Subject: Driverless vehicle for moving racks

Hello,

We run warehouses where goods stand in movable racks, which people now push by hand. We need a low driverless vehicle that finds its way by laser, drives under a rack, lifts it, carries it to a picker and sets it down. We would take 100 a year.

A loaded rack weighs up to 500 kg and is 1,200 mm square. Its centre of mass is up to 800 mm above the floor when carried, and up to 40 mm off the rack's middle. The underside is flat steel, 380 to 390 mm above the floor, and the legs leave a space 1,100 mm square. The legs must clear the floor by at least 25 mm when carried, and lifting may take 8 s.

Our narrowest passage, which it takes without a rack, is 800 mm wide. The vehicle must turn on the spot, and a rack must be able to keep its heading while the vehicle turns under it. With the vehicle standing, a quarter turn of the rack may take 4 s.

It should travel at 100 m/min with a full rack, and climb a 4% ramp. The floor is dry, dusty concrete with steps of up to 3 mm at the joints, and is uneven by up to 5 mm under the vehicle. It should stop within 10 mm of its mark.

People walk in the same aisles. It must stop by itself before it reaches anyone ahead, also if its power fails, and there must be a stop switch on the vehicle.

It should work for 3 hours between charges and charge without our staff. Our workshop hoist limits the empty vehicle to 240 kg. Greasing and a battery change must not need the hoist.

Kind regards,
Warehouse operations

## Design

**What the rack and the aisle fix**

The lowest rack leaves 380 mm, so I set the lowered top at 366: 5 mm of uneven floor and a 3 mm step still leave 6. A 64 mm stroke takes it to 430, which lifts the highest rack by 40. A ramp's foot takes 12 of that, as the front legs are some 300 mm ahead of the castors. With a lift of 30 and 1 mm of tilt, only 17 would be left there.

The vehicle must turn inside a space 1,100 mm square. A plain rectangle of 696 x 900 sweeps a circle of 1,138 and would hit the legs. With bowed ends and 100 mm corner radii it sweeps about 1,018, front safety edge included.

With its load the vehicle weighs about 700 kg, or 6,870 N. The hard cases are a stop with a high load, a turn on the spot, and the ramp.

**Keeping the tyres on the floor**

Two driven wheels on one cross axis turn the vehicle on the spot; four castors steady it. If all six were fixed to the frame, a dip could leave a tyre in the air. Springs strong enough for the laden tyre load would push down with 2,340 N, but the empty vehicle weighs only 1,960 N and would be lifted.

So each drive wheel shares a rocker with a front castor. The pivot is 160 mm ahead of the wheel and 170 behind the castor's king pin. The rear castors are on the frame, 470 behind the pivots. With everything centred, each tyre bears 6,870 x 310/470 x 170/330 / 2 = 1,170 N. Rubber buffers end the swing at 3 degrees.

**Wheel torque**

A 200 mm wheel needs 159 rpm for 100 m/min. Through 15:1 that is 2,390 rpm, within the motor's 3,000. The 750 W motor gives 2.4 x 15 x 0.92 = 33 N m, so two wheels push with 660 N.

The ramp takes 275 N, and rolling about 170 at 2.5%. A pair of castors on a 3 mm step needs 0.43 of its load for a moment: about 1,000 N at the rear, or 1,170 with the rack's centre 40 mm back. The peak torque gives 1,800 N, but the tyres' grip, at 0.6, only about 1,270 N then. On the spot the tyres can turn the vehicle with 700 x 2 x 0.29 = 406 N m. I estimate 170 N m for the castors, whose twin wheels swivel more easily than single ones.

The axle runs in two 6206 bearings in its own housing, so the reducer carries torque only.

**Stopping without tipping**

The motors brake at 1.2 m/s². From full speed that takes 1.16 m, plus 0.25 m for 0.15 s of delay, so the scanner's field is 1.7 m. If the power fails, spring brakes of 3 N m give 3 x 15 / 0.1 = 450 N a wheel, about 1.5 m/s² with rolling drag.

At that rate the rack's load line moves 1.5/9.81 x 370 + 40 = 97 mm from the axis, inside the 147 mm radius of the plate's facing. About the pivots, load and chassis ask for some 600 N m. The load holds down 500 x 9.81 x 0.12 = 590, the battery 160 and the rest about 200, together 1.6 times as much. Brakes of 4 N m would stop it at 2.0 m/s² and leave only about 1.25. That is why the battery is at the rear and the pivots are ahead of the plate's rim.

**One column that lifts and turns**

A scissor lift folded to 10 degrees would need 4,905 / tan 10° = 28 kN to start. Four jacks would need a turntable on top, in height that isn't there. I use one 100 mm column on a central 32 x 10 ball screw.

If the nut were fixed to the column, half a turn of the plate would move it 5 mm up or down. So the nut slides between two horns fixed to the chassis, and carries the column on a thrust bearing. The plate then turns without moving the lift.

The 200 W lift motor with a 50:1 worm gives 0.64 x 50 x 0.5 = 16 N m, or 9 kN on the screw, for a 4.9 kN load. At 3,000 rpm the plate rises 10 mm/s. Bronze keys in the column's grooves pass on the torque, and the grooves' ends are hard stops 2 mm past the stroke.

In a brake stop the upper bush takes about 7.4 kN, or 3.0 MPa on 100 x 25. The lower one takes 6.7 kN, or 3.3 MPa on the 20 mm that the raised column still fills. The crossed roller bearing under the turret sees about 710 N m, equal with the load's sideways push to some 12.2 kN against its static 50.9. The load's weight goes down through the screw instead.

A rack's inertia is about 500 x 1.2² / 6 = 120 kg m². The turn motor gives 0.64 x 25 x 5 x 0.9 = 72 N m. At the rated 70 that is 0.58 rad/s², so a quarter turn takes 2 x √(1.57 / 0.58) = 3.3 s and peaks at 55 degrees a second. Only friction holds the rack, and dusty steel on steel may give too little. So the plate is 9 mm of steel with a 3 mm rubber facing, which has holes over the plate's screws.

**Making a hundred a year**

This volume doesn't pay for press tools or injection moulds. The frame is mostly laser-cut S235 plate, located by tenons and welded. Welding distorts it, so the lift base's seats on both girders are milled afterwards in one set-up. Rockers and the castor beam are S355.

Most of the lift's turned parts are C45, and the column is hard-chromed. Side panels and front cover are bent or rolled 3 mm aluminium. The nose and rear cover curve two ways at the bevel, so they are vacuum-formed ABS. The top rails carry the deck, so the covers bear none of its weight.

Motors, reducers, wheels, castors, bearings, ball screw, battery and all electronics but the control board are bought.

**Cables beside a turning column**

All motors stay on the chassis or the rockers, so no cable twists with the plate. A fixed steel shield surrounds the sleeve. Cables pass the bulkheads through grommets or edge trim, and have slack at the rockers. Two 4 mm grease lines run to the screw's taper bearings and the turret gear.

**Assembly and service**

The frame is welded, machined and coated. Each drive is lowered in on its rocker and pushed forward through the bulkhead; castor arm and wheel follow. The lift is built on the bench and bolted to the girders, and its gear motor enters through a floor hatch. Trays, wiring and deck frame come next, then battery, covers and deck.

The battery slides out at the rear once cover, strap and stop are off and its plugs are out. Two grease nipples are under the right side hatch; three are in the column cap's rim, reached with the lift raised.

**Check against the brief**

- Rack height: met on the level; 14 mm free when lowered, and 40 mm lift less about 1 mm of tilt from the bushes' play, in about 6.5 s. At a ramp's foot the front legs come 12 mm nearer to the floor, which leaves 27 for the 25 needed, and only 19 with 5 mm of uneven floor and a 3 mm step: missed there. The stroke must grow by 6 mm and what the laden tyres give, which the 8 s allow; bushes, keys and screw have to be worked out for it.
- 800 mm passage: met; about 703 mm over the buttons.
- Turning under a rack: met; 1,018 mm in 1,100. The plate's 60 degrees a second keep the rack's heading, as 0.3 m/s at the wheels turns the vehicle at 59.
- Quarter turn in 4 s: 3.3 s by torque. Only friction holds the rack: this needs 0.15 and a brake stop 0.16. To be tested with the rubber facing on dusty steel.
- 100 m/min and 4% ramp: met; 445 N of 660.
- 3 mm steps: enough peak torque, but no grip to spare from standstill with the rack's centre 40 mm back; to be tested on the dusty floor. If it sticks, it must back off and cross at 0.2 m/s, where its 14 J exceed the 8 J of the climb.
- 5 mm unevenness: to be tested. The frame stands on four points, so a twisted floor can lift a rear castor and halve one tyre's load.
- Laser navigation and 10 mm stopping accuracy: the scanner gives the computer range data to 30 m; both are to be tested.
- Stopping for people ahead: forwards, 1.41 m in a 1.7 m field; missed in reverse, as told below. Also, a carried rack reaches some 140 mm beyond the nose. At full speed 0.15 m is still left, but at 0.3 m/s rack and stop need 0.22 m of a 0.2 m field, and up to 0.1 m/s the 0.05 m field ends under the rack: missed. Both fields must be longer when loaded, for which the scanner has sets to spare. The rack's front legs hide part of the view; to be tested loaded. The spring brakes stop the vehicle in 0.9 m, or in 1.2 m down the ramp, whose 275 N push it on, with a margin of about 1.6 against tipping.
- Stop switch: met; a latching red mushroom head on a yellow collar at each end. They lie some 125 and 140 mm in from a carried rack's edges, with 120 mm of room for a hand above them. A low red rocker at the rear corner would keep the outline smooth, but it wouldn't meet ISO 13850 or ISO 3691-4, and would lie some 200 mm in. The charging dock must stay lower than the rear one.
- 3 hours: about 4.4 h, by 80% of 2,880 Wh over an estimated 525 W (380 for driving loaded without a break, 145 for the electronics); to be tested. It charges itself through rear contacts.
- 240 kg: specified at 200 kg; my estimate of the pieces is nearer 213. Met either way, to be weighed.
- Greasing and battery without a hoist: met; all five nipples are reached with the vehicle on its wheels, and the 37 kg battery slides out at the rear, for two people to carry by its handles.

There are two more weak spots. The scanner doesn't guard reversing or turning, so both are held to 0.3 m/s. Yet a turning rack's corners reach 0.8 m/s, and its own legs would trip any scanner that guarded their circle. So a rack may be turned only where barriers keep people out of that circle, and a second scanner must guard the rear; its room behind the battery has to be worked out. The plate closes to 3 mm in its well with no guard, so it may be lowered only under a rack or by a held button.

The model that follows doesn't have the second scanner or the longer fields yet. Your vehicles can't be released to work among people before they are in, and barriers stand where racks are turned.

design.py (build123d, millimetres) builds the pieces and their assembly, and ends with product, the parts list, where each made piece names the folder of its shop programs. Its other words: bodies: what moves as one, the first standing still; joins: how the copies of a body hold; joints: a tree, each at 0 in the pose drawn; stops: copies that meet at the end of a range; loops: pins that close a linkage; couples: gears, screws, belts and cables; rolls: how it runs on the floor; cables: drawn only; order: each copy with the way it comes from, and how far; show: about six seconds of the product at work; along: threaded on before the wire is fixed; carries: the load of its use; yearly: how many are made in a year; spec: the ratings, loads, sizes and flows of such a product; drives: what moves each axis; tools: tool points with their payload; unit: two parts of one bought reducer or screw. Part 1 of 5:

FILE: design.py
"""Lifting laser-navigation AGV for 500 kg. The nose points to -y; the screen is on +x, the vehicle's left."""

import functools
import math

from build123d import *


# Skin, in plan. "s" is the way along an end's outer face, from its middle.
HALF_W, HALF_L, BOW_R, CORNER_R = 348, 450, 1000, 100
SEAM_Y, SEAM_GAP, SKIN_T = 300, 0.5, 3  # the gap lies on each side of a seam
SKIN_CLEAR, COVER_HOLE = 2.5, 5  # floor and liners keep clear of the end covers, which hang on their screws alone
CORNER_X = HALF_W - CORNER_R
BOW_A = math.asin(CORNER_X / (BOW_R - CORNER_R))
CORNER_Y = HALF_L - BOW_R + (BOW_R - CORNER_R) * math.cos(BOW_A)
BOW_S = BOW_R * BOW_A
CORNER_S = BOW_S + CORNER_R * (math.pi / 2 - BOW_A)
END_S = CORNER_S + CORNER_Y - SEAM_Y - SEAM_GAP

# Skin, in height
SKIRT_Z, BAND_Z, BAND_H, DECK_Z, BEVEL, BLEND_R = 20, 41, 41, 358, 18, 12
SLOT_Z0, SLOT_Z1, SLOT_TIP_Y = 205, 235, -188
COVER_TOP, BAND_MID = DECK_Z - 2, BAND_Z + BAND_H / 2
STRIP_T, EDGE_T, EDGE_S, EDGE_LEAD_HOLE, STUB_S, REAR_STRIP_S = 2, 8, 360, 18, 370, 105
SIDE_SCREWS = [(y, z) for z in (33, 325) for y in (-289, -98, 98, 289)] + [(-289, 193), (289, 193)]
END_SCREW_Y, FRONT_SCREW_Z, NOSE_SCREW_Z, REAR_SCREW_Z = 311, (33, 113, 193), (249, 325), (33, 131, 228, 325)
END_SCREW_S = CORNER_S + CORNER_Y - END_SCREW_Y
FLANK_DRAFT = 0.04  # the formed covers' flanks stand out this much at their screws
SONAR_D, SONAR_HOLE, SONAR_FACE_D, SONAR_L = 18, 18.4, 23, 20
FRONT_SONARS = [(170 * (k - 1.5), 158) for k in range(4)]
REAR_SONARS, DIMPLE = [(-218, 125), (218, 125)], (36, 26, 4)  # a dimple's mouth, floor and depth
LIGHT_S0, LIGHT_S1, LIGHT_Z0, LIGHT_Z1, LIGHT_H, LIGHT_GAP, LIGHT_ANGLE, ROUTER_R = 168, 372, 250, 299, 13, 0.15, 40, 1.5
NOTCH_W, NOTCH_Z, DOCK_WINDOW, DOCK_WINDOW_Z = 184, 80, (66, 14), 96
SPEAKER_S, SPEAKER_Z, SWITCH_S, SWITCH_Z, SWITCH_CUT, SWITCH_L = 31, 271, 328, 291, (22.4, 28.7), 20
MUSHROOM_S, MUSHROOM_Z, MUSHROOM_D, MUSHROOM_H, MUSHROOM_L, MUSHROOM_COLLAR = 180, 288, 40, 26, 32, (50, 2)  # the rear stop lies beside the speaker, the front one in the middle
SCREEN_Z, BEZEL, BEZEL_T, GLASS, BUTTON_D, BUTTON_L = 218, (262, 140), 2, (170, 112), 22, 30
BUTTONS = [(-111, -23), (-111, 23), (111, -23), (111, 23)]  # start, reset, lift and brake release
SCREEN_STUDS = [(u, v) for u in (-60, 60) for v in (-62, 62)]

# Deck
DECK_T, DECK_IN, DECK_GAP, WELL_D = 3, 22, 1.6, 306
VEE_Y, VEE_ANGLE, HATCH_X, HATCH_Y, HATCH_ANGLE = 232, 40, 253, 167, 36
RAIL_X, END_HATCH_SCREW_Y, SIDE_HATCH_SCREW_Y = 313, 320, 155
CORNER_SCREWS = [(x, y) for x in (-RAIL_X, RAIL_X) for y in (-END_HATCH_SCREW_Y, END_HATCH_SCREW_Y)]
END_HATCH_SCREWS = [(0, END_HATCH_SCREW_Y)]
SIDE_HATCH_SCREWS = [(RAIL_X, -SIDE_HATCH_SCREW_Y), (RAIL_X, SIDE_HATCH_SCREW_Y)]
PLATE_D, PLATE_T, PLATE_TOP, PLATE_EDGE_R, FACING_T, FACING_HOLE = 300, 9, 366, 3, 3, 20  # the top is that of the rubber facing
PLATE_SCREWS = [(x, y) for x in (-25, 25) for y in (-25, 25)]
COLUMN_D, STROKE = 100, 64

# Deck frame and well
DECK_FRAME_T, DECK_LEDGE, DECK_RING = 4, 12, 55
DECK_FRAME_Z = DECK_Z - DECK_T - DECK_FRAME_T
WELL_T, WELL_Z, WELL_HOLE, WELL_R, FELT = 2, 343, 110, 3, (114, 128)

# Welded frame
FLOOR_Z, FLOOR_T, SIDE_FRAME_T, SIDE_FRAME_Y, SIDE_FRAME_TOP = 24, 6, 5, 317, 334
FLOOR_TOP = FLOOR_Z + FLOOR_T
FRAME_X = HALF_W - SKIN_T - SIDE_FRAME_T
GIRDER_X, GIRDER_T, GIRDER_H, GIRDER_Y = 100, 12, 70, 315
GIRDER_TOP = FLOOR_TOP + GIRDER_H
GIRDER_SCREW_Y, GIRDER_DOWEL_Y, GIRDER_WINDOW = (-100, -60, 60, 100), 80, (200, 295, 48, 82)
GIRDER_SEAT, GIRDER_SEAT_Y, GIRDER_RELIEF, GIRDER_RELIEF_Y = 4, 110, 7, 136  # depths and ends; the seat is a pad, so that a cutter runs out well short of tabs and bulkheads
TENON, TENON_H, TENON_PLAY, GIRDER_TENON_Y, LUG_TENON_Y, BULKHEAD_TENON_Z = 30, 5, 0.2, (-240, 240), -150, (110, 270)  # they locate the plates for welding
BULKHEAD_Y, BULKHEAD_T = 182, 3
GROMMET_D, GROMMETS = 40, [(k * x, z) for x, z in ((300, 292), (285, 176), (160, 312), (92, 312)) for k in (-1, 1)]
RAIL, RAIL_WALL, RAIL_R, RAIL_TIP_Y, RAIL_ANGLE, RAIL_SCREW_X, RAIL_SCREW_Y = 20, 2, 60, 414, 8, (60, 200), (60, 275)
RAIL_Z = DECK_FRAME_Z - RAIL
RAIL_BRACKET_Y, RAIL_BRACKET_T, RAIL_BRACKET_H = 300, 5, 25
SHACKLE_D, SHACKLES = 20, [(-237, 305), (237, 305)]
BEAM_T, BEAM_W, CASTOR_X, CASTOR_Y = 12, 80, 258, 310
BEAM_TOP = GIRDER_TOP + BEAM_T
SCANNER_BEAM, SCANNER_BEAM_Y = (224, 160, 6), -270
SCANNER_BEAM_TOP = GIRDER_TOP + SCANNER_BEAM[2]
CASTOR_D, CASTOR_W, CASTOR_GAP, CASTOR_TRAIL, CASTOR_ROOM, CASTOR_PLATE_T = 75, 17, 2, 28, 74, 5  # twin wheels roll round each other, and swivel easily under load
CASTOR_HOLES = [(x, y) for x in (-35, 35) for y in (-25, 25)]
WHEEL_GAP_Y, WHEEL_GAP_R, PIN_ROOM = 88, 20, 28
SERVICE_GAP, SERVICE_Y, SERVICE_LAP, SERVICE_T = (136, 286), -37, 20, 3  # the lift's gear motor comes out through the floor
SERVICE_SCREWS = [(x, y) for x in (-78, 78) for y in (-115, 115)]
WINDOW_W, WINDOW_R, HIGH_WINDOW, LOW_WINDOW = 140, 15, (125, 270), (45, 90)
TIE_HOLES = [(k * x, z) for x, z in ((30, 290), (45, 107), (82, 150), (82, 200), (126, 312), (230, 292), (304, 212)) for k in (-1, 1)]

# Wheel drive. Names that end in X are distances from the vehicle's middle.
# Each rocker is a bogie: its pivot lies between drive wheel and front castor, so that both take their share of any load on any floor.
# The pivots lie ahead of the plate's rim: in a stop, a load would rock on the plate before it could pitch the chassis.
WHEEL_D, WHEEL_W, WHEEL_X, WHEEL_RATIO = 200, 50, 290, 15
AXLE_Z = WHEEL_D / 2
PIVOT_Y, PIVOT_Z, PIVOT_D, PIVOT_BORE, TUBE_D, TUBE_L, ROCKER_SWING = -160, 60, 20, 23, 36, 88, 3
ROCKER_X, ROCKER_T, ROCKER_R, ROCKER_EYE_R, ROCKER_BORE = 222, 12, 60, 28, 70
ROCKER_TOP, ROCKER_TIP_Y, ROCKER_HORN_Y, ROCKER_TAIL_Y, ROCKER_EAR = 150, -257, -248, 72, (56, 198)
ARM_T, ARM_Y, ARM_TIP_H, CASTOR_PAD = 12, -195, 12, (90, 74, 12)
ARM_SCREWS, ARM_DOWELS = [(y, z) for y in (-245, -207) for z in (111, 139)], [(-245, 125), (-207, 125)]
STOP_D, STOP_H, STOP_PLATE, STOP_BOSS, STOP_Y = 30, 20, 2, (13, 8), (-236, 62)
STOP_X, STOP_TOP = ROCKER_X + ROCKER_T / 2, FLOOR_TOP + STOP_H
MUDGUARD_R, MUDGUARD_T, MUDGUARD_W, MUDGUARD_FLANGE, MUDGUARD_SCREWS = 107, 2, 86, (56, 29), [(-18, 187), (18, 187)]
LUG_T, LUG_R, LUG_KNEE, LUG_TOP, LUG_GAP, KEEPER_T, KEEPER_DROP, KEEPER_FLAT = 10, 22, (36, 24), 200, 2, 4, 17, 6
LUG_X = (ROCKER_X - LUG_GAP - LUG_T, ROCKER_X + TUBE_L + LUG_GAP)
KEEPER_SCREWS = [(-14, -KEEPER_DROP), (14, -KEEPER_DROP)]
PIN_L, PIN_SLOT = 122, LUG_X[1] + LUG_T - LUG_X[0]
REDUCER_X, REDUCER, REDUCER_IN, REDUCER_PCD = 162, 90, 100, 100
HOUSING_X = ROCKER_X + ROCKER_T
FRONT_CASTOR_X, FRONT_CASTOR_Y = HOUSING_X + ARM_T / 2, -330  # under the middle of its arm
HOUSING_FLANGE_D, HOUSING_FLANGE_T, HOUSING_D, HOUSING_L, HOUSING_PILOT = 116, 10, 76, 61, 6
BEARING_D, BEARING_OD, BEARING_W, BEARING_X = 30, 62, 16, (232, 272)  # 6206
CLIP_GROOVE, CLIP_SLOT = 65, 2.15  # DIN 472, 62 x 2
AXLE_X0, AXLE_X1, AXLE_IN_D, AXLE_STEP_X, AXLE_COLLAR_D = 160, 324, 20, 228, 36
AXLE_KEYS = [(190, 6, 6, 32, 3.5, AXLE_IN_D), (306, 8, 7, 25, 4, BEARING_D)]  # DIN 6885: place, width, height, length, depth, shaft
HUB_X1, WHEEL_WASHER = 325, (42, 5)

# Lift and turret. Names that end in Z are heights above the floor, lowered.
# The ball nut slides in a fork on the chassis and carries the column on a thrust bearing, so that turning the plate doesn't move the lift.
BASE_T, BASE_X, BASE_Y0, BASE_Y1, BASE_SEAT, BASE_RELIEF_D, WORM_PILOT, WORM_FLOAT = 19, 112, -115, 165, 2, 130, 55, 0.4
BASE_Z = GIRDER_TOP - GIRDER_SEAT
BASE_TOP = BASE_Z + BASE_T
RELIEF_Z = BASE_TOP - 2 * BASE_SEAT
WORM_H, WORM_OFFSET, WORM_IN, WORM_RATIO, WORM_BORE = 63, 30, 58, 50, 14
WORM_BODY, WORM_SCREWS = (97, 80), [(x, y) for x in (-27, 44) for y in (-27, 27)]  # worm reducer size 030: holes 71 x 54
LIMIT_SWITCH = (46, 52, 56)
SLEW_D, SLEW_OD, SLEW_H, SLEW_PITCH, SLEW_PCI, SLEW_PCO, SLEW_HOLES = 80, 165, 22, 124, 97, 148, 10
SLEW_Z = BASE_TOP - BASE_SEAT
HUB_Z = SLEW_Z + SLEW_H
HUB_D, HUB_LAND_D, HUB_BORE, HUB_PILOT, HUB_STEP = 166, 114, 70, 7, 3
SUPPORT_D, SUPPORT_FOOT, SUPPORT_PILOT, SUPPORT_WAIST_D, SUPPORT_TOP_Z, SUPPORT_PCD = 68, (78, 15), 7, 41, 152, 68  # the screw's bearing housing
TAPER_Z, CUP_SEAT = (112, 150), 46.96  # the backs of the two cones; the cups' seats, P7
FORK_D, FORK_BORE, FORK_FOOT, FORK_TOP_Z, FORK_W, FORK_PLAY, FORK_PCD, FORK_ANGLES = 80, 36, 8, 250, 40, 0.4, 58, (22.5, 157.5, 202.5, 337.5)
FORK_SPIGOT = (42, 4)  # bore and length; it centres the guide in the upper cup's seat
MODULE, GEAR_TEETH, PINION_TEETH, BACKLASH, GEAR_Z, GEAR_T, TURN_RATIO = 2, 100, 20, 0.1, 147, 14, 25
PINION_Y = MODULE * (GEAR_TEETH + PINION_TEETH) / 2
PINION_Z, PINION_T, PINION_HUB, PINION_BORE, PINION_WASHER = 146, 16, (28, 12), 14, (20, 1.2)
PINION_SHAFT_Z = PINION_Z - PINION_HUB[1] + 0.5  # the shaft ends inside the hub, so that its end screw draws the pinion up to the shoulder
SLEEVE_Z = GEAR_Z + GEAR_T
SLEEVE_D, SLEEVE_FLANGE, SLEEVE_PCD, SLEEVE_SCREWS, SLEEVE_PILOT, SLEEVE_TOP_Z, SLEEVE_CLEAR = 130, (160, 8), 144, 6, 6, 333, 103
BUSH_L, LOWER_BUSH, UPPER_BUSH, BUSH_BORE = 25, (108, 213), (112, 301), 100.14  # outside and height; the press closes the bore by 0.08
KEY_Z, KEY_W, KEY_L, KEY_FLAT, KEY_FLANGE, KEY_SCREW, KEYWAY_R, OVERTRAVEL = 253, 16, 24, 62, (38, 32, 5), 13.5, 46, 2
GROOVE_W, GROOVE_L = KEY_W + 0.1, KEY_L + STROKE + 2 * OVERTRAVEL
COLUMN_Z0, COLUMN_Z1, COLUMN_PLAY, COLUMN_BORE, WEB_Z, WEB_T, WEB_POCKET, WEB_FLOAT = 154, 342, 0.07, 82, 279, 12, 22, 1
CAP_D, CAP_PILOT, CAP_SPIGOT, CAP_PCD, CAP_SCREWS = 106, 3, (40, 3), 91, 8
CAP_T = PLATE_TOP - FACING_T - PLATE_T - COLUMN_Z1
SCREW_D, SCREW_LEAD, SCREW_TOP_Z, SCREW_NECK_Z, SCREW_END_Z, SCREW_KEY_Z = 32, 10, 330, 103, 51, 74
NUT_Z, NUT_D, NUT_L, NUT_FLANGE, NUT_FLATS, NUT_PCD, NUT_ANGLES = 184, 50, 90, (80, 12), 62, 65, (0, 45, 135, 180, 225, 315)  # DIN 69051
THRUST_D, THRUST_OD, THRUST_H, THRUST_HOLE, THRUST_BALL, THRUST_WASHER = 40, 60, 13, 42, 7.1, 4.5  # 51108
THRUST_Z, THRUST_SEAT = WEB_Z - THRUST_H, THRUST_D + 0.025  # m6
CARRIER_D, CARRIER_FLANGE_T, CARRIER_BORE, CARRIER_TOP_Z, CARRIER_CLIP = 58, 14, 33, 298, (37.5, 1.85)  # DIN 471, 40 x 1.75
CARRIER_CLIP_Z = WEB_Z + WEB_T + 0.3
INDEX_R, INDEX_D, INDEX_L, INDEX_GAP = 89, 8, 40, 1  # the switch sees a hole in the gear once a turn
BRIDGE_X, BRIDGE_Y0, BRIDGE_Y1, BRIDGE_H, BRIDGE_T, BRIDGE_SPAN, BRIDGE_STEP_Y, TURN_PILOT = 56, -37, 40, 57, 8, 37, -18, 50
BRIDGE_SCREWS = [(x, y) for x in (-46.5, 46.5) for y in (-6, 28)]
BRIDGE_DOWELS, BRIDGE_SLOT_L = [(-46.5, 11), (46.5, 11)], 8
TURN_SCREWS, TURN_L, TURN_FLANGE = [(x, y) for x in (-30, 30) for y in (-30, 30)], 46, 74
GUARD_R, GUARD_T, GUARD_H, GUARD_GAP, GUARD_SWEEP, GUARD_LIP_Y = 107, 2, 55, 2, 296, 167
SHIELD_T, SHIELD_GAP = 1.5, 3  # the gap is to the well
SHIELD_R, SHIELD_H = (SLEEVE_PCD + 10) / 2 + GUARD_GAP, WELL_Z - SHIELD_GAP - BASE_TOP - BRIDGE_H - GUARD_T  # clear of the sleeve screws' heads
BIG_SERVO, SMALL_SERVO = (80, 92, 32, 26), (60, 66, 30, 24)  # frame; lengths of stator, brake and encoder

# Greasing. Each point has its own nipple and a closed way to it.
# What turns or rises is fed from three flush nipples in the cap's rim, with the lift raised: the ball nut, the thrust bearing, and the keys with both bushes.
# The taper bearings and the turret gear are fed through two lines from a block under the right side hatch.
CAP_FEEDS = {"nut": (270, 0), "thrust bearing": (0, 33), "keys": (180, 36.5)}  # the nipple's angle, and its lance's distance from the axis
FUNNEL_HEAD, FUNNEL_L, FUNNEL_WELL, FUNNEL_SEAT, DUCT_D, DUCT_OVER = (8, 2), 5.5, (8.5, 2.5), 9, 5, 2  # a duct runs on past the hole that it meets
LANCE_D, LANCE_BORE, LANCE_PLAY, LANCE_TOP, SCREW_LANCE_L, WEB_LANCE_L, WEB_SEAT = 6, 3, 0.1, 2, 90, 58, 6
SCREW_DUCT_D, SCREW_OUTLET_D, SCREW_OUTLET_Z = 7, 2.5, NUT_Z - NUT_FLANGE[1] + (NUT_L + STROKE) / 2  # the outlet lies inside the nut at every height
THRUST_GROOVE_D, KEY_FEED_Z, GEAR_FEED_ANGLE = 67, 263, 240
BASE_DUCT, BASE_DUCT_D, BASE_DUCT_L, BASE_PORT = (-12, 7.5), 9, 95, (10, 9)  # x and height in the base; M10 x 1 and its depth
GREASE_BLOCK, GREASE_BLOCK_AT, GREASE_PORT_Y, GREASE_SCREW_X, GREASE_THREAD_L, FITTING_L = (25, 60), (-285, 327), (30, 50), (-7, 7), 8, 18

# Taper roller bearing 30204
TAPER_BORE = 20  # bore
TAPER_OD = 47  # outside diameter
TAPER_T = 15.25  # width in all, back to back
TAPER_B = 14  # width of the inner ring
TAPER_CW = 12  # width of the outer ring
TAPER_RI = 1  # inner ring: corner radius at the back, smallest
TAPER_RO = 1.0  # outer ring: corner radius at the back, smallest
TAPER_ROLLER = 6.3  # roller diameter, middle
TAPER_N = 14  # rollers
TAPER_ANGLE = 13.134  # outer raceway from the axis
TAPER_LEAN = 11.067  # roller axis from the shaft's axis
TAPER_APEX = -77.809  # height where the cones meet
TAPER_S = 87.262  # from there to the roller's middle

# Trays, brackets and what stands on them
TRAY_X, TRAY_W, TRAY_Z, TRAY_H, TRAY_T, TRAY_GAP = 190, 210, 224, 18, 3, 4
TAB, TAB_X = (24, 30, 5), (100, 270)
TAB_Y = BULKHEAD_Y - TAB[1] / 2
LINER_T, LINER_FLANGE, LINER_Y, LINER_SCREW_Y, LINER_SCREW_H, SHIM_T, SHIM_H = 4, 30, (-280, -230), (-268, -242), 20, 2, 18
LINER_X = FRAME_X - SHIM_T
BATTERY, BATTERY_Y, BATTERY_TRAY_T, BATTERY_LIP, STRAP_T, STRAP_W, STRAP_X, STRAP_SCREW_X = (520, 184, 200), 284, 3, 28, 3, 36, 279, 295
FLARE, FLARE_ANGLE, FLARE_Y, FLARE_Z, BATTERY_KNOB = 12, 20, 62, 9, (60, 65)
BATTERY_PLAY, BATTERY_SCREW_X, REST, REST_Y = 0.5, 150, (400, 25), 210
BATTERY_TRAY_SCREWS = [(k * BATTERY_SCREW_X, y) for y in (REST_Y, CASTOR_Y + 20) for k in (-1, 1)]
FOAM, FOAM_X, FOAM_GAP = (40, STRAP_W), 230, 7  # the pads are 10 thick, and the strap squeezes them by 30%
STRAP_Z = BATTERY_TRAY_T + BATTERY[2] + FOAM_GAP
BACKSTOP, BACKSTOP_Y = (240, 28), BATTERY[1] / 2 + BATTERY_PLAY
BACKSTOP_SCREWS = [(x, BACKSTOP_Y + 18) for x in (-100, -55, 55, 100)]
SCANNER, SCANNER_Y, SCANNER_Z, SCANNER_HOLE, BRACKET_T = 70, -380, 146, 74, 4
SCANNER_SCREWS = [(x, z) for x in (-22, 22) for z in (158, 186)]
SCANNER_FOOT_SCREWS = [(-22, -300), (22, -300)]
BLOCK, BLOCK_Y, BLOCK_SCREW_X, CONTACT, CONTACT_X, CONTACT_SCREW_X = (170, 30, 44), 420, 76, (46, 28, 8), 49, 13
FERRULE_HOLE, FERRULE_L, FERRULE_FLANGE = 10, BLOCK[1] + 0.2, (14, 2.5)
BOARD, BOARD_T, BOARD_AT, BOARD_STANDOFF, UNIT_STANDOFF = (160, 100), 1.6, (0, -285), 10, 8
BOARD_HOLES = [(x, y) for x in (-75, 0, 75) for y in (-45, 45)]
BOARD_PLUG_H = 7
BOARD_PLUGS = {  # upright headers along the two long edges and one end
    **{use: (x, 42) for use, x in zip(("can", "spare 1", "spare 2", "sonar", "dock", "speaker", "battery", "supply"), (-62, -46, -30, -14, 14, 30, 46, 62))},
    **{use: (x, -42) for use, x in zip(("computer", "right light", "left light", "inertial", "brake", "converter", "safety"), (-62, -46, -14, 14, 30, 46, 62))},
    **{f"button {k + 1}": (72, 16 * k - 24) for k in range(4)},
}
EAR, EAR_T, PLUG, PLUG_H = 6, 3, 11, 8
UNITS = {  # case, and the plugs or studs on its top
    "Servo driver": ((80, 124, 32), {use: (48 * (k % 2) - 24, 24 * (k // 2) - 48)
                                     for k, use in enumerate(("power", "motor", "limit", "encoder", "logic 1", "logic 2", "sto 1", "sto 2", "can 1", "can 2"))}),
    "Contactor": ((46, 48, 56), {"a": (-13, 10), "b": (13, 10), "coil and mirror": (0, -15)}),
    "Precharge unit": ((46, 56, 40), {"in": (13, 16), "out": (-13, -16), "minus": (13, -16)}),
    "Brake chopper": ((60, 110, 40), {"bus": (20, 40)}),
    "Charge diode": ((30, 56, 26), {"in": (0, 17), "out": (0, -17)}),
    "Fuse holder": ((30, 56, 32), {"out": (0, -17), "in": (0, 17)}),
    "Converter": ((66, 90, 36), {"in": (-22, 32), "remote": (22, 32), "out": (22, -32)}),
    "Bus block": ((50, 100, 26), {**{f"{pole} {k + 1}": (-12, y + 16 * k) for pole, y in (("plus", -40), ("minus", 8)) for k in range(3)},
                                  **{f"way {k + 1}": (12, 16 * k - 40) for k in range(6)}}),  # a way is a fused two-pole plug
    "Safety controller": ((112, 96, 50), {use: (22 * (k % 5) - 44, 24 * (k // 5) - 36) for k, use in enumerate((
        "board", "run", "scanner", "fields", "front switch",
        "supply", "edge", "right speed", "right brake", "release",
        "output supply", "switch", "left ramp", "right ramp", "left speed",
        "coil 1", "coil 2", "sto", "reset", "left brake"))}),
    "Computer": ((110, 150, 48), {use: (42, 28 * k - 56) for k, use in enumerate(("display", "supply", "scanner", "can", "radio"))}),
    "Radio": ((46, 64, 22), {"lan": (0, -18)}),
    "Sonar controller": ((56, 84, 24), {"bus": (0, 0), **{f"p{k}": (32 * (k % 2) - 16, 28 * (k // 2) - 28) for k in range(6)}}),
    "Inertial sensor": ((36, 36, 16), {"bus": (0, 0)}),
    "Dock receiver": ((26, 72, 30), {"bus": (-4, 24)}),
}
ON_HEAT_PLATE = [("Servo driver", x, y, 0) for x in (50, -50) for y in (-80, 80)]  # unit, x, y, turn
ON_POWER_PANEL = [("Contactor", -70, -35, 0), ("Contactor", -70, 38, 0), ("Precharge unit", -70, -112, 0), ("Charge diode", -70, 115, 0), ("Fuse holder", 82, 105, 0),
                  ("Converter", 54, -109, 0), ("Converter", 54, 6, 0), ("Bus block", -8, -80, 0), ("Bus block", -8, 90, 0)]
ON_ROOF = [("Computer", -205, -295, 90), ("Radio", 0, -367, 90), ("Inertial sensor", 85, -365, 90), ("Bus block", 130, -280, 0), ("Safety controller", 231, -288, 0)]
ON_BEAM = [("Sonar controller", 74, -280, 0), ("Brake chopper", -74, -270, 0)]

# Metric screws: pitch, clearance hole, and the head and key of a socket cap screw
PITCH = {3: 0.5, 4: 0.7, 5: 0.8, 6: 1, 8: 1.25, 12: 1.75}
CLEAR = {3: 3.4, 4: 4.5, 5: 5.5, 6: 6.6, 8: 9}
HEAD = {3: (5.5, 2.5), 4: (7, 3), 5: (8.5, 4), 6: (10, 5), 8: (13, 6)}
SINK = {4: (4.8, 9), 8: (9, 18)}  # hole and countersink for ISO 10642
CLINCH_HOLE, STANDOFF_HOLE = 5.4, {3: 4.2, 4: 7.1}
FIT, WIDE_FIT, PRESS, LEAD_IN, DOWEL_TIGHT = 0.03, 0.1, 0.09, 0.5, 5.98  # a wide fit is for pilots over 80

UP, DOWN = (Align.CENTER, Align.CENTER, Align.MIN), (Align.CENTER, Align.CENTER, Align.MAX)
SIDES = (1, -1)


# ---------------------------------------------------------------- sketches and features that many pieces use

def skin(s, z=0, out=0):
    """The plane that touches the rear end at s, moved out from its face; its normal points outward and its y up."""
    a = abs(s)
    if a <= BOW_S:
        turn = a / BOW_R
        x, y = BOW_R * math.sin(turn), HALF_L - BOW_R * (1 - math.cos(turn))
    else:
        turn = BOW_A + (min(a, CORNER_S) - BOW_S) / CORNER_R
        x, y = CORNER_X + CORNER_R * math.sin(turn), CORNER_Y + CORNER_R * math.cos(turn) - max(a - CORNER_S, 0)
    nx, ny = math.copysign(math.sin(turn), s), math.cos(turn)
    return Plane((math.copysign(x, s) + out * nx, y + out * ny, z), (-ny, nx, 0), (nx, ny, 0))


def skin_edges(s0, s1, out):
    stops = [s0, *(s for s in (-CORNER_S, -BOW_S, BOW_S, CORNER_S) if s0 < s < s1), s1]
    spans = [[skin(s, 0, out).origin for s in (a, (a + b) / 2, b)] + [abs(a + b) / 2 > CORNER_S] for a, b in zip(stops, stops[1:])]
    return [Edge.make_line(p, r) if straight else Edge.make_three_point_arc(p, q, r) for p, q, r, straight in spans]


def band(s0, s1, inner, outer, z=0):
    """A strip that follows an end from s0 to s1, between two distances from its face."""
    ends = [Edge.make_line(skin(s, 0, inner).origin, skin(s, 0, outer).origin) for s in (s0, s1)]
    return Face(Wire([*skin_edges(s0, s1, inner), *skin_edges(s0, s1, outer), *ends])).moved(Pos(0, 0, z))


def plan(out):
    """The vehicle's outline, moved out from the skin."""
    rear = skin_edges(-CORNER_S, CORNER_S, out)
    sides = [Edge.make_line((k * (HALF_W + out), -CORNER_Y), (k * (HALF_W + out), CORNER_Y)) for k in SIDES]
    face = Face(Wire([*rear, *sides, *(e.rotate(Axis.Z, 180) for e in rear)]))
    return face if face.normal_at().Z > 0 else -face


def bent(plane, points, t, r=None):
    """The section of a bent sheet, from the corners of its middle line; the inside radius is one thickness unless given."""
    with BuildSketch(plane) as section:
        with BuildLine():
            FilletPolyline(*points, radius=(r or t) + t / 2)
        trace(line_width=t)
    return section.sketch


def turned(*points):
    """Half a section about z, from (diameter, z) or (diameter, z, chamfer)."""
    corners = [Vector(p[0] / 2, p[1]) for p in points]
    outline = []
    for k, (corner, p) in enumerate(zip(corners, points)):
        near = (corners[k - 1], corners[(k + 1) % len(corners)])
        outline += [corner + (n - corner).normalized() * p[2] for n in near] if len(p) > 2 else [corner]
    with BuildSketch(Plane.XZ) as section:
        with BuildLine():
            Polyline(*outline, close=True)
        make_face()
    return section.sketch


def circle_of(pcd, count, start=0):
    return [(pcd / 2 * math.cos(a), pcd / 2 * math.sin(a)) for a in (math.radians(start + 360 * k / count) for k in range(count))]


def both_ends(points):
    return [(k * x, k * y) for k in SIDES for x, y in points]


def holes(points, d, z, depth):
    """Holes down from the height z."""
    with Locations(*[(x, y, z) for x, y in points]):
        Cylinder(d / 2, depth, align=DOWN, mode=Mode.SUBTRACT)


def tapped(places, d, depth):
    """Blind threads, drilled three pitches deeper."""
    with Locations(*places):
        Cylinder(d / 2, depth, align=DOWN, mode=Mode.SUBTRACT)
        Cylinder(round(d - PITCH[d], 1) / 2, depth + 3 * PITCH[d], align=DOWN, mode=Mode.SUBTRACT)


def drilled(places, d, depth):
    """Blind holes that end in the drill's point."""
    with Locations(*places):
        Cylinder(d / 2, depth, align=DOWN, mode=Mode.SUBTRACT)
        with Locations((0, 0, -depth)):
            Cone(0, d / 2, 0.3 * d, align=DOWN, mode=Mode.SUBTRACT)


def countersunk(places, d, depth):
    hole, top = SINK[d]
    with Locations(*places):
        Cylinder(hole / 2, depth, align=DOWN, mode=Mode.SUBTRACT)
        Cone(hole / 2, top / 2, (top - hole) / 2, align=DOWN, mode=Mode.SUBTRACT)


def window(x0, x1, y0, y1, r):
    with Locations(((x0 + x1) / 2, (y0 + y1) / 2)):
        RectangleRounded(abs(x1 - x0), abs(y1 - y0), r, mode=Mode.SUBTRACT)


def round_holes(points, d):
    with Locations(*points):
        Circle(d / 2, mode=Mode.SUBTRACT)


def slot_section(plane, length, width):
    """A keyway's outline, lying along the plane's x."""
    with BuildSketch(plane) as section:
        SlotOverall(length, width)
    return section.sketch


def teeth(count):
    """Involute teeth of 20 degrees, the first on +x."""
    pitch = MODULE * count / 2
    base, tip, root = pitch * math.cos(math.radians(20)), pitch + MODULE, pitch - 1.25 * MODULE
    involute = lambda r: math.tan(a := math.acos(min(base / r, 1))) - a
    half = lambda r: (math.pi * MODULE / 2 - BACKLASH) / (2 * pitch) + involute(pitch) - involute(r)
    low, edges = max(base, root), []
    for k in range(count):
        at = lambda r, side, k=k: Vector(r, 0).rotate(Axis.Z, 360 * k / count + math.degrees(side * half(r)))
        edges += [Edge.make_three_point_arc(at(low, side), at((low + tip) / 2, side), at(tip, side)) for side in SIDES]
        edges += [Edge.make_line(at(root, side), at(low, side)) for side in SIDES if low > root]
        edges += [Edge.make_line(at(tip, -1), at(tip, 1)), Edge.make_line(at(root, 1), at(root, -1, k + 1))]
    return Face(Wire(edges))


def unit_ears(name):
    return [(0, k * (UNITS[name][0][1] / 2 + EAR)) for k in SIDES]


def unit_screws(layout):
    """Where the ears of the units on a tray lie."""
    return [tuple(Vector(x, y) + Vector(*ear).rotate(Axis.Z, turn))[:2] for name, x, y, turn in layout for ear in unit_ears(name)]


# ---------------------------------------------------------------- covers; both ends are drawn as the rear, and the front is turned round

def slot_cut(lead=10):
    """The scanner slot's end in a side, in (y, z)."""
    far = -SIDE_FRAME_Y - lead
    return [(far, SLOT_Z0), (SLOT_TIP_Y, SLOT_Z0), (SLOT_TIP_Y - (SLOT_Z1 - SLOT_Z0), SLOT_Z1), (far, SLOT_Z1)]


def cover_section(plane, z0, top):
    """Wall, blend and bevel of a cover, whose outer face rises from z0 along the plane's y and ends at the height top."""
    half, drop = SKIN_T / 2, SKIN_T / 2 * math.sqrt(0.5)
    knee = DECK_Z - BEVEL
    return bent(plane, [(-half, z0), (-half, knee - half * math.tan(math.pi / 8)), (knee - top - drop, top - drop)], SKIN_T, BLEND_R - SKIN_T)


def side_panel(side):
    with BuildPart() as panel:
        extrude(cover_section(Plane.XZ.shift_origin((HALF_W, 0, 0)), SKIRT_Z, COVER_TOP + 1), SEAM_Y - SEAM_GAP, both=True)
        with BuildSketch(Plane.YZ.offset(HALF_W - SKIN_T / 2)):
            Polygon(*slot_cut(), align=None)
            with Locations(*SIDE_SCREWS):
                Circle(COVER_HOLE / 2)
            if side > 0:  # the screen, its studs and its buttons
                with Locations((0, SCREEN_Z)):
                    RectangleRounded(GLASS[0] + 1, GLASS[1] + 1, 2)
                    with Locations(*BUTTONS):
                        Circle(BUTTON_D / 2 + 0.15)
                    with Locations(*SCREEN_STUDS):
                        Circle(3 / 2)
        extrude(amount=SKIN_T, both=True, mode=Mode.SUBTRACT)
        if side < 0:
            mirror(about=Plane.YZ, mode=Mode.REPLACE)
    return panel.part


def make_left_panel():
    return side_panel(1)


def make_right_panel():
    return side_panel(-1)


def end_screws(heights):
    return [(k * END_SCREW_S, z) for k in SIDES for z in heights]


def through_skin(points, d):
    with Locations(*[skin(s, z) for s, z in points]):
        Cylinder(d / 2, 6 * SKIN_T, mode=Mode.SUBTRACT)


def make_front_cover():
    with BuildPart() as cover:
        extrude(band(-END_S, END_S, -SKIN_T, 0, SKIRT_Z), SLOT_Z0 - SKIRT_Z, (0, 0, 1))
        through_skin(end_screws(FRONT_SCREW_Z), COVER_HOLE)
        through_skin(FRONT_SONARS, SONAR_HOLE)
        through_skin([(0, BAND_MID)], EDGE_LEAD_HOLE)  # for the safety edge's plug
    return cover.part


def formed_shell(z0):
    """One vacuum-formed skin round an end, from the height z0 up over the bevel to the deck."""
    start = skin(-END_S)
    with BuildPart() as shell:
        sweep(cover_section(Plane(start.origin, start.z_dir, -start.x_dir), z0, COVER_TOP + SKIN_T), Wire(skin_edges(-END_S, END_S, 0)))
        split(bisect_by=Plane.XY.offset(COVER_TOP), keep=Keep.BOTTOM)
    return shell.part


def dimples(grow):
    """The dishes that the rear sonars sit in, grown by a wall."""
    mouth, floor, depth = DIMPLE
    slope = math.atan2(depth, (mouth - floor) / 2)
    floor, depth = floor + 2 * grow * math.tan(slope / 2), depth + grow
    dish = revolved((0, -depth), (floor, -depth), (floor + 2 * depth / math.tan(slope), 0), (0, 0))
    return [Location(skin(s, z)) * dish for s, z in REAR_SONARS]


def rear_openings():
    """The dock's notch, which its prongs come in by, and the receiver's window, seen from behind."""
    with BuildSketch() as openings:
        RectangleRounded(NOTCH_W, 2 * NOTCH_Z, 4)
        with Locations((0, DOCK_WINDOW_Z)):
            RectangleRounded(*DOCK_WINDOW, 4)
    return openings.sketch


def switch_opening():
    with BuildSketch() as opening:
        RectangleRounded(*SWITCH_CUT, ROUTER_R)
    return opening.sketch


def make_rear_cover():
    shell, bulges, dishes = formed_shell(SKIRT_Z), dimples(SKIN_T), dimples(0)
    with BuildPart() as inside:
        extrude(band(-BOW_S, BOW_S, -4 * SKIN_T, -SKIN_T / 2), COVER_TOP, (0, 0, 1))
        add(Compound(bulges), mode=Mode.INTERSECT)
    with BuildPart() as cover:
        add([shell, inside.part])
        add(dishes, mode=Mode.SUBTRACT)
        extrude(skin(0) * rear_openings(), -4 * SKIN_T, mode=Mode.SUBTRACT)
        extrude(skin(SWITCH_S, SWITCH_Z) * switch_opening(), -2 * SKIN_T, mode=Mode.SUBTRACT)
        through_skin([(-MUSHROOM_S, MUSHROOM_Z)], BUTTON_D + 0.3)
        through_skin(end_screws(REAR_SCREW_Z), COVER_HOLE)
        through_skin([(k * SPEAKER_S, SPEAKER_Z) for k in SIDES], CLEAR[4])
        through_skin(REAR_SONARS, SONAR_HOLE)
    return cover.part


def light_plane(side=1):
    """It touches the corner, square to the way that a light's opening is routed."""
    return skin(side * (BOW_S + CORNER_R * (math.radians(LIGHT_ANGLE) - BOW_A)))


def light_outline(grow, side=1):
    """A light in that plane: it falls towards the middle and ends in a point at 45 degrees."""
    slope = (LIGHT_Z1 - LIGHT_Z0) / (LIGHT_S1 - LIGHT_S0)
    shoulder = LIGHT_H / (1 - slope)
    corners = [(LIGHT_S0, LIGHT_Z0), (LIGHT_S1, LIGHT_Z1), (LIGHT_S1, LIGHT_Z1 + LIGHT_H), (LIGHT_S0 + shoulder, LIGHT_Z0 + shoulder)]
    with BuildSketch() as outline:
        Polygon(*[(light_plane(side).to_local_coords(skin(side * s).origin).X, z) for s, z in corners[::-side]], align=None)
        fillet(outline.vertices(), ROUTER_R)
        if grow:
            offset(amount=grow)
    return outline.sketch


def light_body(grow, side):
    with BuildPart() as body:
        extrude(light_plane(side) * light_outline(grow, side), CORNER_R, -light_plane(side).z_dir)
    return body.part


def make_nose():
    shell, lights = formed_shell(SLOT_Z1), [light_body(LIGHT_GAP, k) for k in SIDES]
    with BuildPart() as nose:
        add(shell)
        add(lights, mode=Mode.SUBTRACT)
        through_skin(end_screws(NOSE_SCREW_Z), COVER_HOLE)
        through_skin([(0, MUSHROOM_Z)], BUTTON_D + 0.3)
    return nose.part


def light_layer(side, grow, inner, outer):
    body = light_body(grow, 1)
    with BuildPart() as layer:
        extrude(band(0, END_S, inner, outer, SLOT_Z1), COVER_TOP - SLOT_Z1, (0, 0, 1))
        add(body, mode=Mode.INTERSECT)
        if side < 0:
            mirror(about=Plane.YZ, mode=Mode.REPLACE)
    return layer.part


def make_right_lens():
    return light_layer(1, 0, -SKIN_T, 0)


def make_left_lens():
    return light_layer(-1, 0, -SKIN_T, 0)


def bumper(s0, s1, t):
    with BuildPart() as strip:
        extrude(band(s0, s1, 0, t, -BAND_H / 2), BAND_H, (0, 0, 1))
    return strip.part


def make_corner_strip():
    return bumper(STUB_S, END_S, STRIP_T)


def make_rear_strip():
    return bumper(REAR_STRIP_S, END_S, STRIP_T)


def make_side_strip():
    with BuildPart() as strip:
        Box(2 * (SEAM_Y - SEAM_GAP), BAND_H, STRIP_T, align=UP)
    return strip.part


def make_bezel():
    with BuildPart() as bezel:
        with BuildSketch():
            RectangleRounded(*BEZEL, 8)
            RectangleRounded(GLASS[0] + 1, GLASS[1] + 1, 2, mode=Mode.SUBTRACT)
            round_holes(BUTTONS, BUTTON_D + 0.3)
        extrude(amount=BEZEL_T)
    return bezel.part


# ---------------------------------------------------------------- deck

def vee(grow):
    """The triangle of the rear hatch, run out past the deck's edge."""
    a = math.radians(VEE_ANGLE)
    tip = VEE_Y - grow / math.cos(a)
    with BuildSketch() as shape:
        Polygon((0, tip), ((HALF_L - tip) / math.tan(a), HALF_L), ((tip - HALF_L) / math.tan(a), HALF_L), align=None)
        fillet(shape.vertices().sort_by(Axis.Y)[0], max(12 + grow, 4))
    return shape.sketch


def trapezoid(grow):
    """The left hatch, run out past the deck's edge."""
    a = math.radians(HATCH_ANGLE)
    x, y = HATCH_X - grow, HATCH_Y + grow * (1 / math.cos(a) - math.tan(a))
    far = y + (HALF_W - x) * math.tan(a)
    with BuildSketch() as shape:
        Polygon((x, y), (x, -y), (HALF_W, -far), (HALF_W, far), align=None)
        fillet(shape.vertices().group_by(Axis.X)[0], max(12 + grow, 4))
    return shape.sketch


def hatches(grow):
    return [shape.rotate(Axis.Z, turn) for shape in (vee(grow), trapezoid(grow)) for turn in (0, 180)]


def make_deck():
    cuts = hatches(DECK_GAP / 2)
    with BuildPart() as deck:
        with BuildSketch():
            add(plan(-DECK_IN))
            add(cuts, mode=Mode.SUBTRACT)
            Circle(WELL_D / 2, mode=Mode.SUBTRACT)
        extrude(amount=DECK_T)
        countersunk([(x, y, DECK_T) for x, y in CORNER_SCREWS], 4, DECK_T)
    return deck.part


def hatch(shape, screws):
    with BuildPart() as lid:
        with BuildSketch():
            add(plan(-DECK_IN))
            add(shape, mode=Mode.INTERSECT)
        extrude(amount=DECK_T)
        countersunk([(x, y, DECK_T) for x, y in screws], 4, DECK_T)
    return lid.part


def make_end_hatch():
    return hatch(vee(-DECK_GAP / 2), END_HATCH_SCREWS)


def make_side_hatch():
    return hatch(trapezoid(-DECK_GAP / 2), SIDE_HATCH_SCREWS)


def deck_screws():
    return CORNER_SCREWS + both_ends(END_HATCH_SCREWS) + both_ends(SIDE_HATCH_SCREWS)


def rail_y(x):
    """The middle of the rear top rail, where it crosses the end."""
    return RAIL_TIP_Y - abs(x) * math.tan(math.radians(RAIL_ANGLE))


def rail_screws():
    return [(k * x, rail_y(x)) for k in SIDES for x in RAIL_SCREW_X] + [(k * RAIL_X, y) for k in SIDES for y in RAIL_SCREW_Y]


def deck_frame_screws():
    return both_ends(rail_screws())


def make_deck_frame():
    """A ledge under every seam of the deck."""
    seams = [outer - inner for outer, inner in zip(hatches(DECK_LEDGE), hatches(-DECK_LEDGE))]
    with BuildSketch() as openings:
        add(plan(-DECK_RING))
        Rectangle(2 * RAIL_X - RAIL, 2 * HATCH_Y + 4 * DECK_LEDGE)  # the fuse is reached here
        add(seams, mode=Mode.SUBTRACT)
        Circle(WELL_D / 2 + 2 * DECK_LEDGE, mode=Mode.SUBTRACT)
        Rectangle(2 * DECK_LEDGE, 2 * HALF_L, mode=Mode.SUBTRACT)
        Rectangle(2 * HATCH_X, 2 * DECK_LEDGE, mode=Mode.SUBTRACT)
    with BuildPart() as frame:
        with BuildSketch():
            add(plan(-DECK_IN))
            add(openings.sketch, mode=Mode.SUBTRACT)
            Circle(WELL_D / 2, mode=Mode.SUBTRACT)
            round_holes(deck_screws(), 4)
        extrude(amount=DECK_FRAME_T)
        countersunk([(x, y, DECK_FRAME_T) for x, y in deck_frame_screws()], 4, DECK_FRAME_T)
    return frame.part


def make_well():
    """The dish that the lowered plate lies in."""
    wall = WELL_D / 2 + WELL_T / 2
    with BuildPart() as well:
        revolve(bent(Plane.XZ, [(WELL_HOLE / 2, WELL_T / 2), (wall, WELL_T / 2), (wall, DECK_FRAME_Z - WELL_Z)], WELL_T, WELL_R), Axis.Z)
    return well.part


def make_lift_plate():
    with BuildPart() as plate:
        Cylinder(PLATE_D / 2, PLATE_T, align=UP)
        fillet(plate.edges().sort_by(Axis.Z)[-1], PLATE_EDGE_R)
        chamfer(plate.edges().sort_by(Axis.Z)[0], 1)
        Cylinder(CAP_SPIGOT[0] / 2, CAP_SPIGOT[1] + 0.5, align=UP, mode=Mode.SUBTRACT)  # pilot
        countersunk([(x, y, PLATE_T) for x, y in PLATE_SCREWS], 8, PLATE_T)
    return plate.part


def make_plate_facing():
    """It grips the rack; the plate's screws are reached through its holes."""
    with BuildPart() as facing:
        with BuildSketch():
            Circle(PLATE_D / 2 - PLATE_EDGE_R)
            round_holes(PLATE_SCREWS, FACING_HOLE)
        extrude(amount=FACING_T)
    return facing.part


# ---------------------------------------------------------------- welded frame

def block_screws():
    return [(k * BLOCK_SCREW_X, BLOCK_Y) for k in SIDES]


def king_pins():
    return [(k * x, y) for x, y in ((FRONT_CASTOR_X, FRONT_CASTOR_Y), (CASTOR_X, CASTOR_Y)) for k in SIDES]


def stop_screws():
    return [(k * STOP_X, y) for k in SIDES for y in STOP_Y]


def service_screws():
    return [(x, y + SERVICE_Y) for x, y in SERVICE_SCREWS]


def mortises(points, width, length):
    with Locations(*points):
        Rectangle(width + TENON_PLAY, length + TENON_PLAY, mode=Mode.SUBTRACT)


def make_floor_plate():
    with BuildPart() as floor:
        with BuildSketch():
            add(plan(-SKIN_T - SKIN_CLEAR))
            Rectangle(2 * FRAME_X, 2 * HALF_L, mode=Mode.INTERSECT)
            round_holes(king_pins(), 2 * CASTOR_ROOM)
            for k in SIDES:
                window(k * (WHEEL_X - WHEEL_W / 2 - 10), k * (FRAME_X + 2 * WHEEL_GAP_R), -WHEEL_GAP_Y, WHEEL_GAP_Y, WHEEL_GAP_R)
                mortises([(k * GIRDER_X, y) for y in GIRDER_TENON_Y], GIRDER_T, TENON)
                mortises([(k * (x + LUG_T / 2), LUG_TENON_Y) for x in LUG_X], LUG_T, TENON)
            with Locations((0, SERVICE_Y)):
                RectangleRounded(*SERVICE_GAP, 6, mode=Mode.SUBTRACT)
            round_holes(service_screws(), 4)
            round_holes(block_screws(), 5)
        extrude(amount=FLOOR_T)
        countersunk([Location((x, y, 0), (180, 0, 0)) for x, y in stop_screws()], 8, FLOOR_T)
    return floor.part


def make_floor_hatch():
    with BuildPart() as lid:
        with BuildSketch():
            RectangleRounded(SERVICE_GAP[0] + 2 * SERVICE_LAP, SERVICE_GAP[1] + SERVICE_LAP, 10)
        extrude(amount=SERVICE_T)
        countersunk([(x, y, SERVICE_T) for x, y in SERVICE_SCREWS], 4, SERVICE_T)
    return lid.part


def girder_outline(seat):
    """In (y, z) from its top edge, with the lift base's seat so deep."""
    y0, y1, z0, z1 = GIRDER_WINDOW
    with BuildSketch() as outline:
        Rectangle(2 * GIRDER_Y, GIRDER_H, align=(Align.CENTER, Align.MAX))
        with Locations(*[(y, -GIRDER_H) for y in GIRDER_TENON_Y]):
            Rectangle(TENON, 2 * TENON_H)
        Rectangle(2 * GIRDER_RELIEF_Y, 2 * seat, mode=Mode.SUBTRACT)
        for k in SIDES:
            window(k * GIRDER_SEAT_Y, k * GIRDER_RELIEF_Y, -GIRDER_RELIEF, GIRDER_RELIEF, 2)
            window(k * y0, k * y1, z0 - GIRDER_TOP, z1 - GIRDER_TOP, 12)
    return outline.sketch


def make_girder():
    """The seats of both girders are milled to one plane, drilled and reamed in one set-up of the welded frame."""
    outline = girder_outline(GIRDER_SEAT)
    with BuildPart() as girder:
        extrude(Plane.YZ * outline, GIRDER_T / 2, both=True)
        tapped([(0, y, -GIRDER_SEAT) for y in GIRDER_SCREW_Y], 6, 14)
        holes([(0, GIRDER_DOWEL_Y)], 6, -GIRDER_SEAT, 13.5)
    return girder.part


def beam_threads():
    """Thread size and places."""
    return {8: [(k * CASTOR_X + x, CASTOR_Y + y) for k in SIDES for x, y in CASTOR_HOLES], 4: BATTERY_TRAY_SCREWS[2:], 6: [(k * STRAP_SCREW_X, CASTOR_Y) for k in SIDES]}

def make_castor_beam():
    y0, y1 = CASTOR_Y - BEAM_W / 2, CASTOR_Y + BEAM_W / 2
    half = [(FRAME_X, y0), (FRAME_X, SIDE_FRAME_Y - 10), (FRAME_X - 25, y1)]
    with BuildPart() as beam:
        with BuildSketch():
            Polygon(*half, *[(-x, y) for x, y in reversed(half)], align=None)
            for d, points in beam_threads().items():
                round_holes(points, d)
        extrude(amount=BEAM_T)
    return beam.part


def make_scanner_beam():
    """Across the girders' front ends."""
    with BuildPart() as beam:
        with BuildSketch():
            with Locations((0, SCANNER_BEAM_Y)):
                RectangleRounded(*SCANNER_BEAM[:2], 6)
            round_holes(unit_screws(ON_BEAM), 4)
            round_holes(SCANNER_FOOT_SCREWS, 6)
        extrude(amount=SCANNER_BEAM[2])
    return beam.part


def make_battery_rest():
    """Across the girders, under the front of the battery."""
    with BuildPart() as rest:
        Box(*REST, BEAM_T, align=UP)
        holes([(k * BATTERY_SCREW_X, 0) for k in SIDES], 4, BEAM_T, BEAM_T)
    return rest.part


def tray_screws(side):
    return [(side * x, j * TAB_Y) for j in (-1, 1) for x in TAB_X]


def make_tray_tab():
    with BuildPart() as tab:
        Box(*TAB, align=UP)
        holes([(0, 0)], 4, TAB[2], TAB[2])
    return tab.part


def grease_block_screws():
    return [(GREASE_BLOCK_AT[0] + x, GREASE_BLOCK_AT[1]) for x in GREASE_SCREW_X]


def make_bulkhead():
    near, far, inner = GIRDER_X - (GIRDER_T + TENON_PLAY) / 2, GIRDER_X + (GIRDER_T + TENON_PLAY) / 2, RAIL_X - RAIL / 2 - TENON_PLAY
    half = [(near, FLOOR_TOP), (near, GIRDER_TOP + 0.1), (far, GIRDER_TOP + 0.1), (far, FLOOR_TOP), (FRAME_X, FLOOR_TOP), (FRAME_X, RAIL_Z), (inner, RAIL_Z), (inner, DECK_FRAME_Z)]
    with BuildPart() as wall:
        with BuildSketch():
            Polygon(*half, *[(-x, z) for x, z in reversed(half)], align=None)
            for k in SIDES:
                with Locations(*[(k * FRAME_X, z) for z in BULKHEAD_TENON_Z]):
                    Rectangle(2 * SIDE_FRAME_T - 2, TENON)
                window(k * (REDUCER_X - 44), k * (REDUCER_X + 44), 45, 172, 4)  # wheel motor and rocker pass here
                window(k * (ROCKER_X - LUG_GAP), k * (HOUSING_X + 3), 38, 172, 2)
            for z0, z1 in (HIGH_WINDOW, LOW_WINDOW):
                window(-WINDOW_W / 2, WINDOW_W / 2, z0, z1, WINDOW_R)
            round_holes(TIE_HOLES, 6)
            round_holes(grease_block_screws(), CLEAR[4])
            round_holes(GROMMETS, GROMMET_D)
        extrude(amount=BULKHEAD_T)
    return wall.part


def liner_screws(top):
    z = SLOT_Z1 + LINER_SCREW_H if top else SLOT_Z0 - LINER_SCREW_H
    return [(y, z) for y in LINER_SCREW_Y]


def side_frame_threads():
    ends = [(-END_SCREW_Y, z) for z in FRONT_SCREW_Z + NOSE_SCREW_Z] + [(END_SCREW_Y, z) for z in REAR_SCREW_Z]
    return SIDE_SCREWS + ends + liner_screws(True) + liner_screws(False)


def make_side_frame():
    with BuildPart() as frame:
        with BuildSketch():
            with Locations((0, FLOOR_Z)):
                Rectangle(2 * SIDE_FRAME_Y, SIDE_FRAME_TOP - FLOOR_Z, align=(Align.CENTER, Align.MIN))
            window(-168, 168, 36, 305, 15)  # for the screen and the wheel
            round_holes([(PIVOT_Y, PIVOT_Z)], PIN_ROOM)  # for the pivot pin and its reamer
            window(-WHEEL_GAP_Y, WHEEL_GAP_Y, 0, 100, 1)
            window(202, 272, 130, 275, 15)
            window(-258, -195, 98, 152, 6)  # for the castor arm's screws
            round_holes(SHACKLES, SHACKLE_D)  # the vehicle is hoisted by these
            mortises([(j * (BULKHEAD_Y + BULKHEAD_T / 2), z) for j in SIDES for z in BULKHEAD_TENON_Z], BULKHEAD_T + 2 * TENON_PLAY, TENON)
            Polygon(*slot_cut(), align=None, mode=Mode.SUBTRACT)
            round_holes(side_frame_threads(), 4)
        extrude(amount=SIDE_FRAME_T)
    return frame.part


def rail_reliefs():
    """Room for the deck screws' tips."""
    return [(x, y) for x, y in deck_screws() if abs(x) == RAIL_X and y > 0]


def make_top_rail():
    """A bow of square tube round one half of the deck; it carries the deck's end, so that the covers bear nothing."""
    half = [(RAIL_X, 0), (RAIL_X, rail_y(RAIL_X))]
    with BuildPart() as rail:
        with BuildLine(Plane.XY.offset(-RAIL / 2)) as middle:
            FilletPolyline(*half, (0, RAIL_TIP_Y), *[(-x, y) for x, y in reversed(half)], radius=RAIL_R)
        with BuildSketch(Plane.XZ):
            with Locations((RAIL_X, -RAIL / 2)):
                RectangleRounded(RAIL, RAIL, 2 * RAIL_WALL)
                RectangleRounded(RAIL - 2 * RAIL_WALL, RAIL - 2 * RAIL_WALL, RAIL_WALL, mode=Mode.SUBTRACT)
        sweep(path=middle.wire())
        holes(rail_screws(), 4, 0, RAIL_WALL)
        holes(rail_reliefs(), 5, 0, RAIL_WALL)
    return rail.part


def make_rail_bracket():
    """From a side frame's end, under the top rail."""
    inner = RAIL_X - RAIL / 2
    with BuildPart() as bracket:
        with BuildSketch():
            Polygon((inner, 0), (inner, -6), (FRAME_X, -RAIL_BRACKET_H), (FRAME_X, 0), align=None)
        extrude(amount=RAIL_BRACKET_T)
    return bracket.part


def lug_threads():
    """The keeper lies behind the pin."""
    return [(-y, x) for x, y in KEEPER_SCREWS]


def make_pivot_lug():
    back, foot, top = -BULKHEAD_Y - PIVOT_Y, FLOOR_TOP - PIVOT_Z, LUG_TOP - PIVOT_Z
    with BuildPart() as lug:
        with BuildSketch() as outline:
            Polygon((back, foot), (LUG_KNEE[0], foot), LUG_KNEE, (back + 12, top), (back, top), align=None)
            fillet(outline.vertices().group_by(Axis.Y)[1], LUG_R)
            with Locations((LUG_TENON_Y - PIVOT_Y, foot)):
                Rectangle(TENON, 2 * TENON_H)
            Circle(PIVOT_D / 2, mode=Mode.SUBTRACT)
            round_holes(lug_threads(), 5)
        extrude(amount=LUG_T)
    return lug.part


# ---------------------------------------------------------------- bogies and wheel drives; z points outward, x to the rear

def reducer_screws():
    return circle_of(REDUCER_PCD, 4, 45)


def at_axle(points):
    return [(y, z + AXLE_Z) for y, z in points]


def over_stop(y):
    """The height of the rocker's underside where it meets a rubber stop at the end of its swing."""
    return round(STOP_TOP + abs(y - PIVOT_Y) * math.tan(math.radians(ROCKER_SWING)), 1)


def make_rocker_plate():
    """Drawn in the vehicle's (y, z); its tip reaches through the front bulkhead to the castor arm."""
    horn, tail, (ear, ear_top) = over_stop(ROCKER_HORN_Y), over_stop(ROCKER_TAIL_Y), ROCKER_EAR
    with BuildPart() as rocker:
        with BuildSketch():
            Polygon((ROCKER_TIP_Y, ROCKER_TOP), (ROCKER_TIP_Y, GIRDER_TOP), (ROCKER_HORN_Y, horn), (0, horn), (0, tail), (ROCKER_TAIL_Y, tail), (ROCKER_TAIL_Y, AXLE_Z),
                    (ear / 2, ear_top), (-ear / 2, ear_top), (-ROCKER_R, ROCKER_TOP), align=None)
            with Locations((0, AXLE_Z)):
                Circle(ROCKER_R)
                Circle(ROCKER_BORE / 2, mode=Mode.SUBTRACT)
            with Locations((0, AXLE_Z - HOUSING_FLANGE_D / 2)):  # a flat, which clears the floor plate at full drop
                Rectangle(ROCKER_R, ROCKER_R, align=(Align.CENTER, Align.MAX), mode=Mode.SUBTRACT)
            with Locations((PIVOT_Y, PIVOT_Z)):
                Circle(ROCKER_EYE_R)
                Circle(TUBE_D / 2 + 0.1, mode=Mode.SUBTRACT)
            round_holes(at_axle(reducer_screws()), CLEAR[6])
            round_holes(ARM_SCREWS, 8)
            round_holes(ARM_DOWELS, DOWEL_TIGHT)
            round_holes(MUDGUARD_SCREWS, 5)
        extrude(amount=ROCKER_T)
    return rocker.part


def make_castor_arm():
    """Drawn in the vehicle's (y, z); it is bolted on once the rocker is through the bulkhead."""
    heel, toe, sole = FRONT_CASTOR_Y + CASTOR_PAD[1] / 2, FRONT_CASTOR_Y - CASTOR_PAD[1] / 2, GIRDER_TOP + CASTOR_PAD[2]
    with BuildPart() as arm:
        with BuildSketch():
            Polygon((ARM_Y, GIRDER_TOP), (ARM_Y, ROCKER_TOP), (heel, ROCKER_TOP), (toe, sole + ARM_TIP_H), (toe, sole), (heel, sole), (heel, GIRDER_TOP), align=None)
            round_holes(ARM_SCREWS, CLEAR[8])
            round_holes(ARM_DOWELS, 6)
        extrude(amount=ARM_T)
    return arm.part


def make_castor_pad():
    with BuildPart() as pad:
        with BuildSketch():
            RectangleRounded(*CASTOR_PAD[:2], 6)
            round_holes(CASTOR_HOLES, 8)
        extrude(amount=CASTOR_PAD[2])
    return pad.part


def make_mudguard():
    """Five sides of an octagon over the tyre, drawn about the axle, with x out from the rocker; it keeps the floor's dirt from trays and screen."""
    r, t, (length, drop) = MUDGUARD_R, MUDGUARD_T, MUDGUARD_FLANGE
    corner, inner = r * math.tan(math.pi / 8), 3 * t
    half = [(r, 0), (r, corner), (corner, r)]
    with BuildPart() as guard:
        extrude(bent(Plane.YZ.offset(inner), half + [(-y, z) for y, z in reversed(half)], t), MUDGUARD_W - inner, (1, 0, 0))
        extrude(bent(Plane.XZ, [(inner, r), (t / 2, r), (t / 2, r - drop)], t), length / 2, both=True)
        with Locations(*[Location((0, y, z - AXLE_Z), (0, 90, 0)) for y, z in MUDGUARD_SCREWS]):
            Cylinder(CLEAR[5] / 2, 2 * t, mode=Mode.SUBTRACT)
    return guard.part
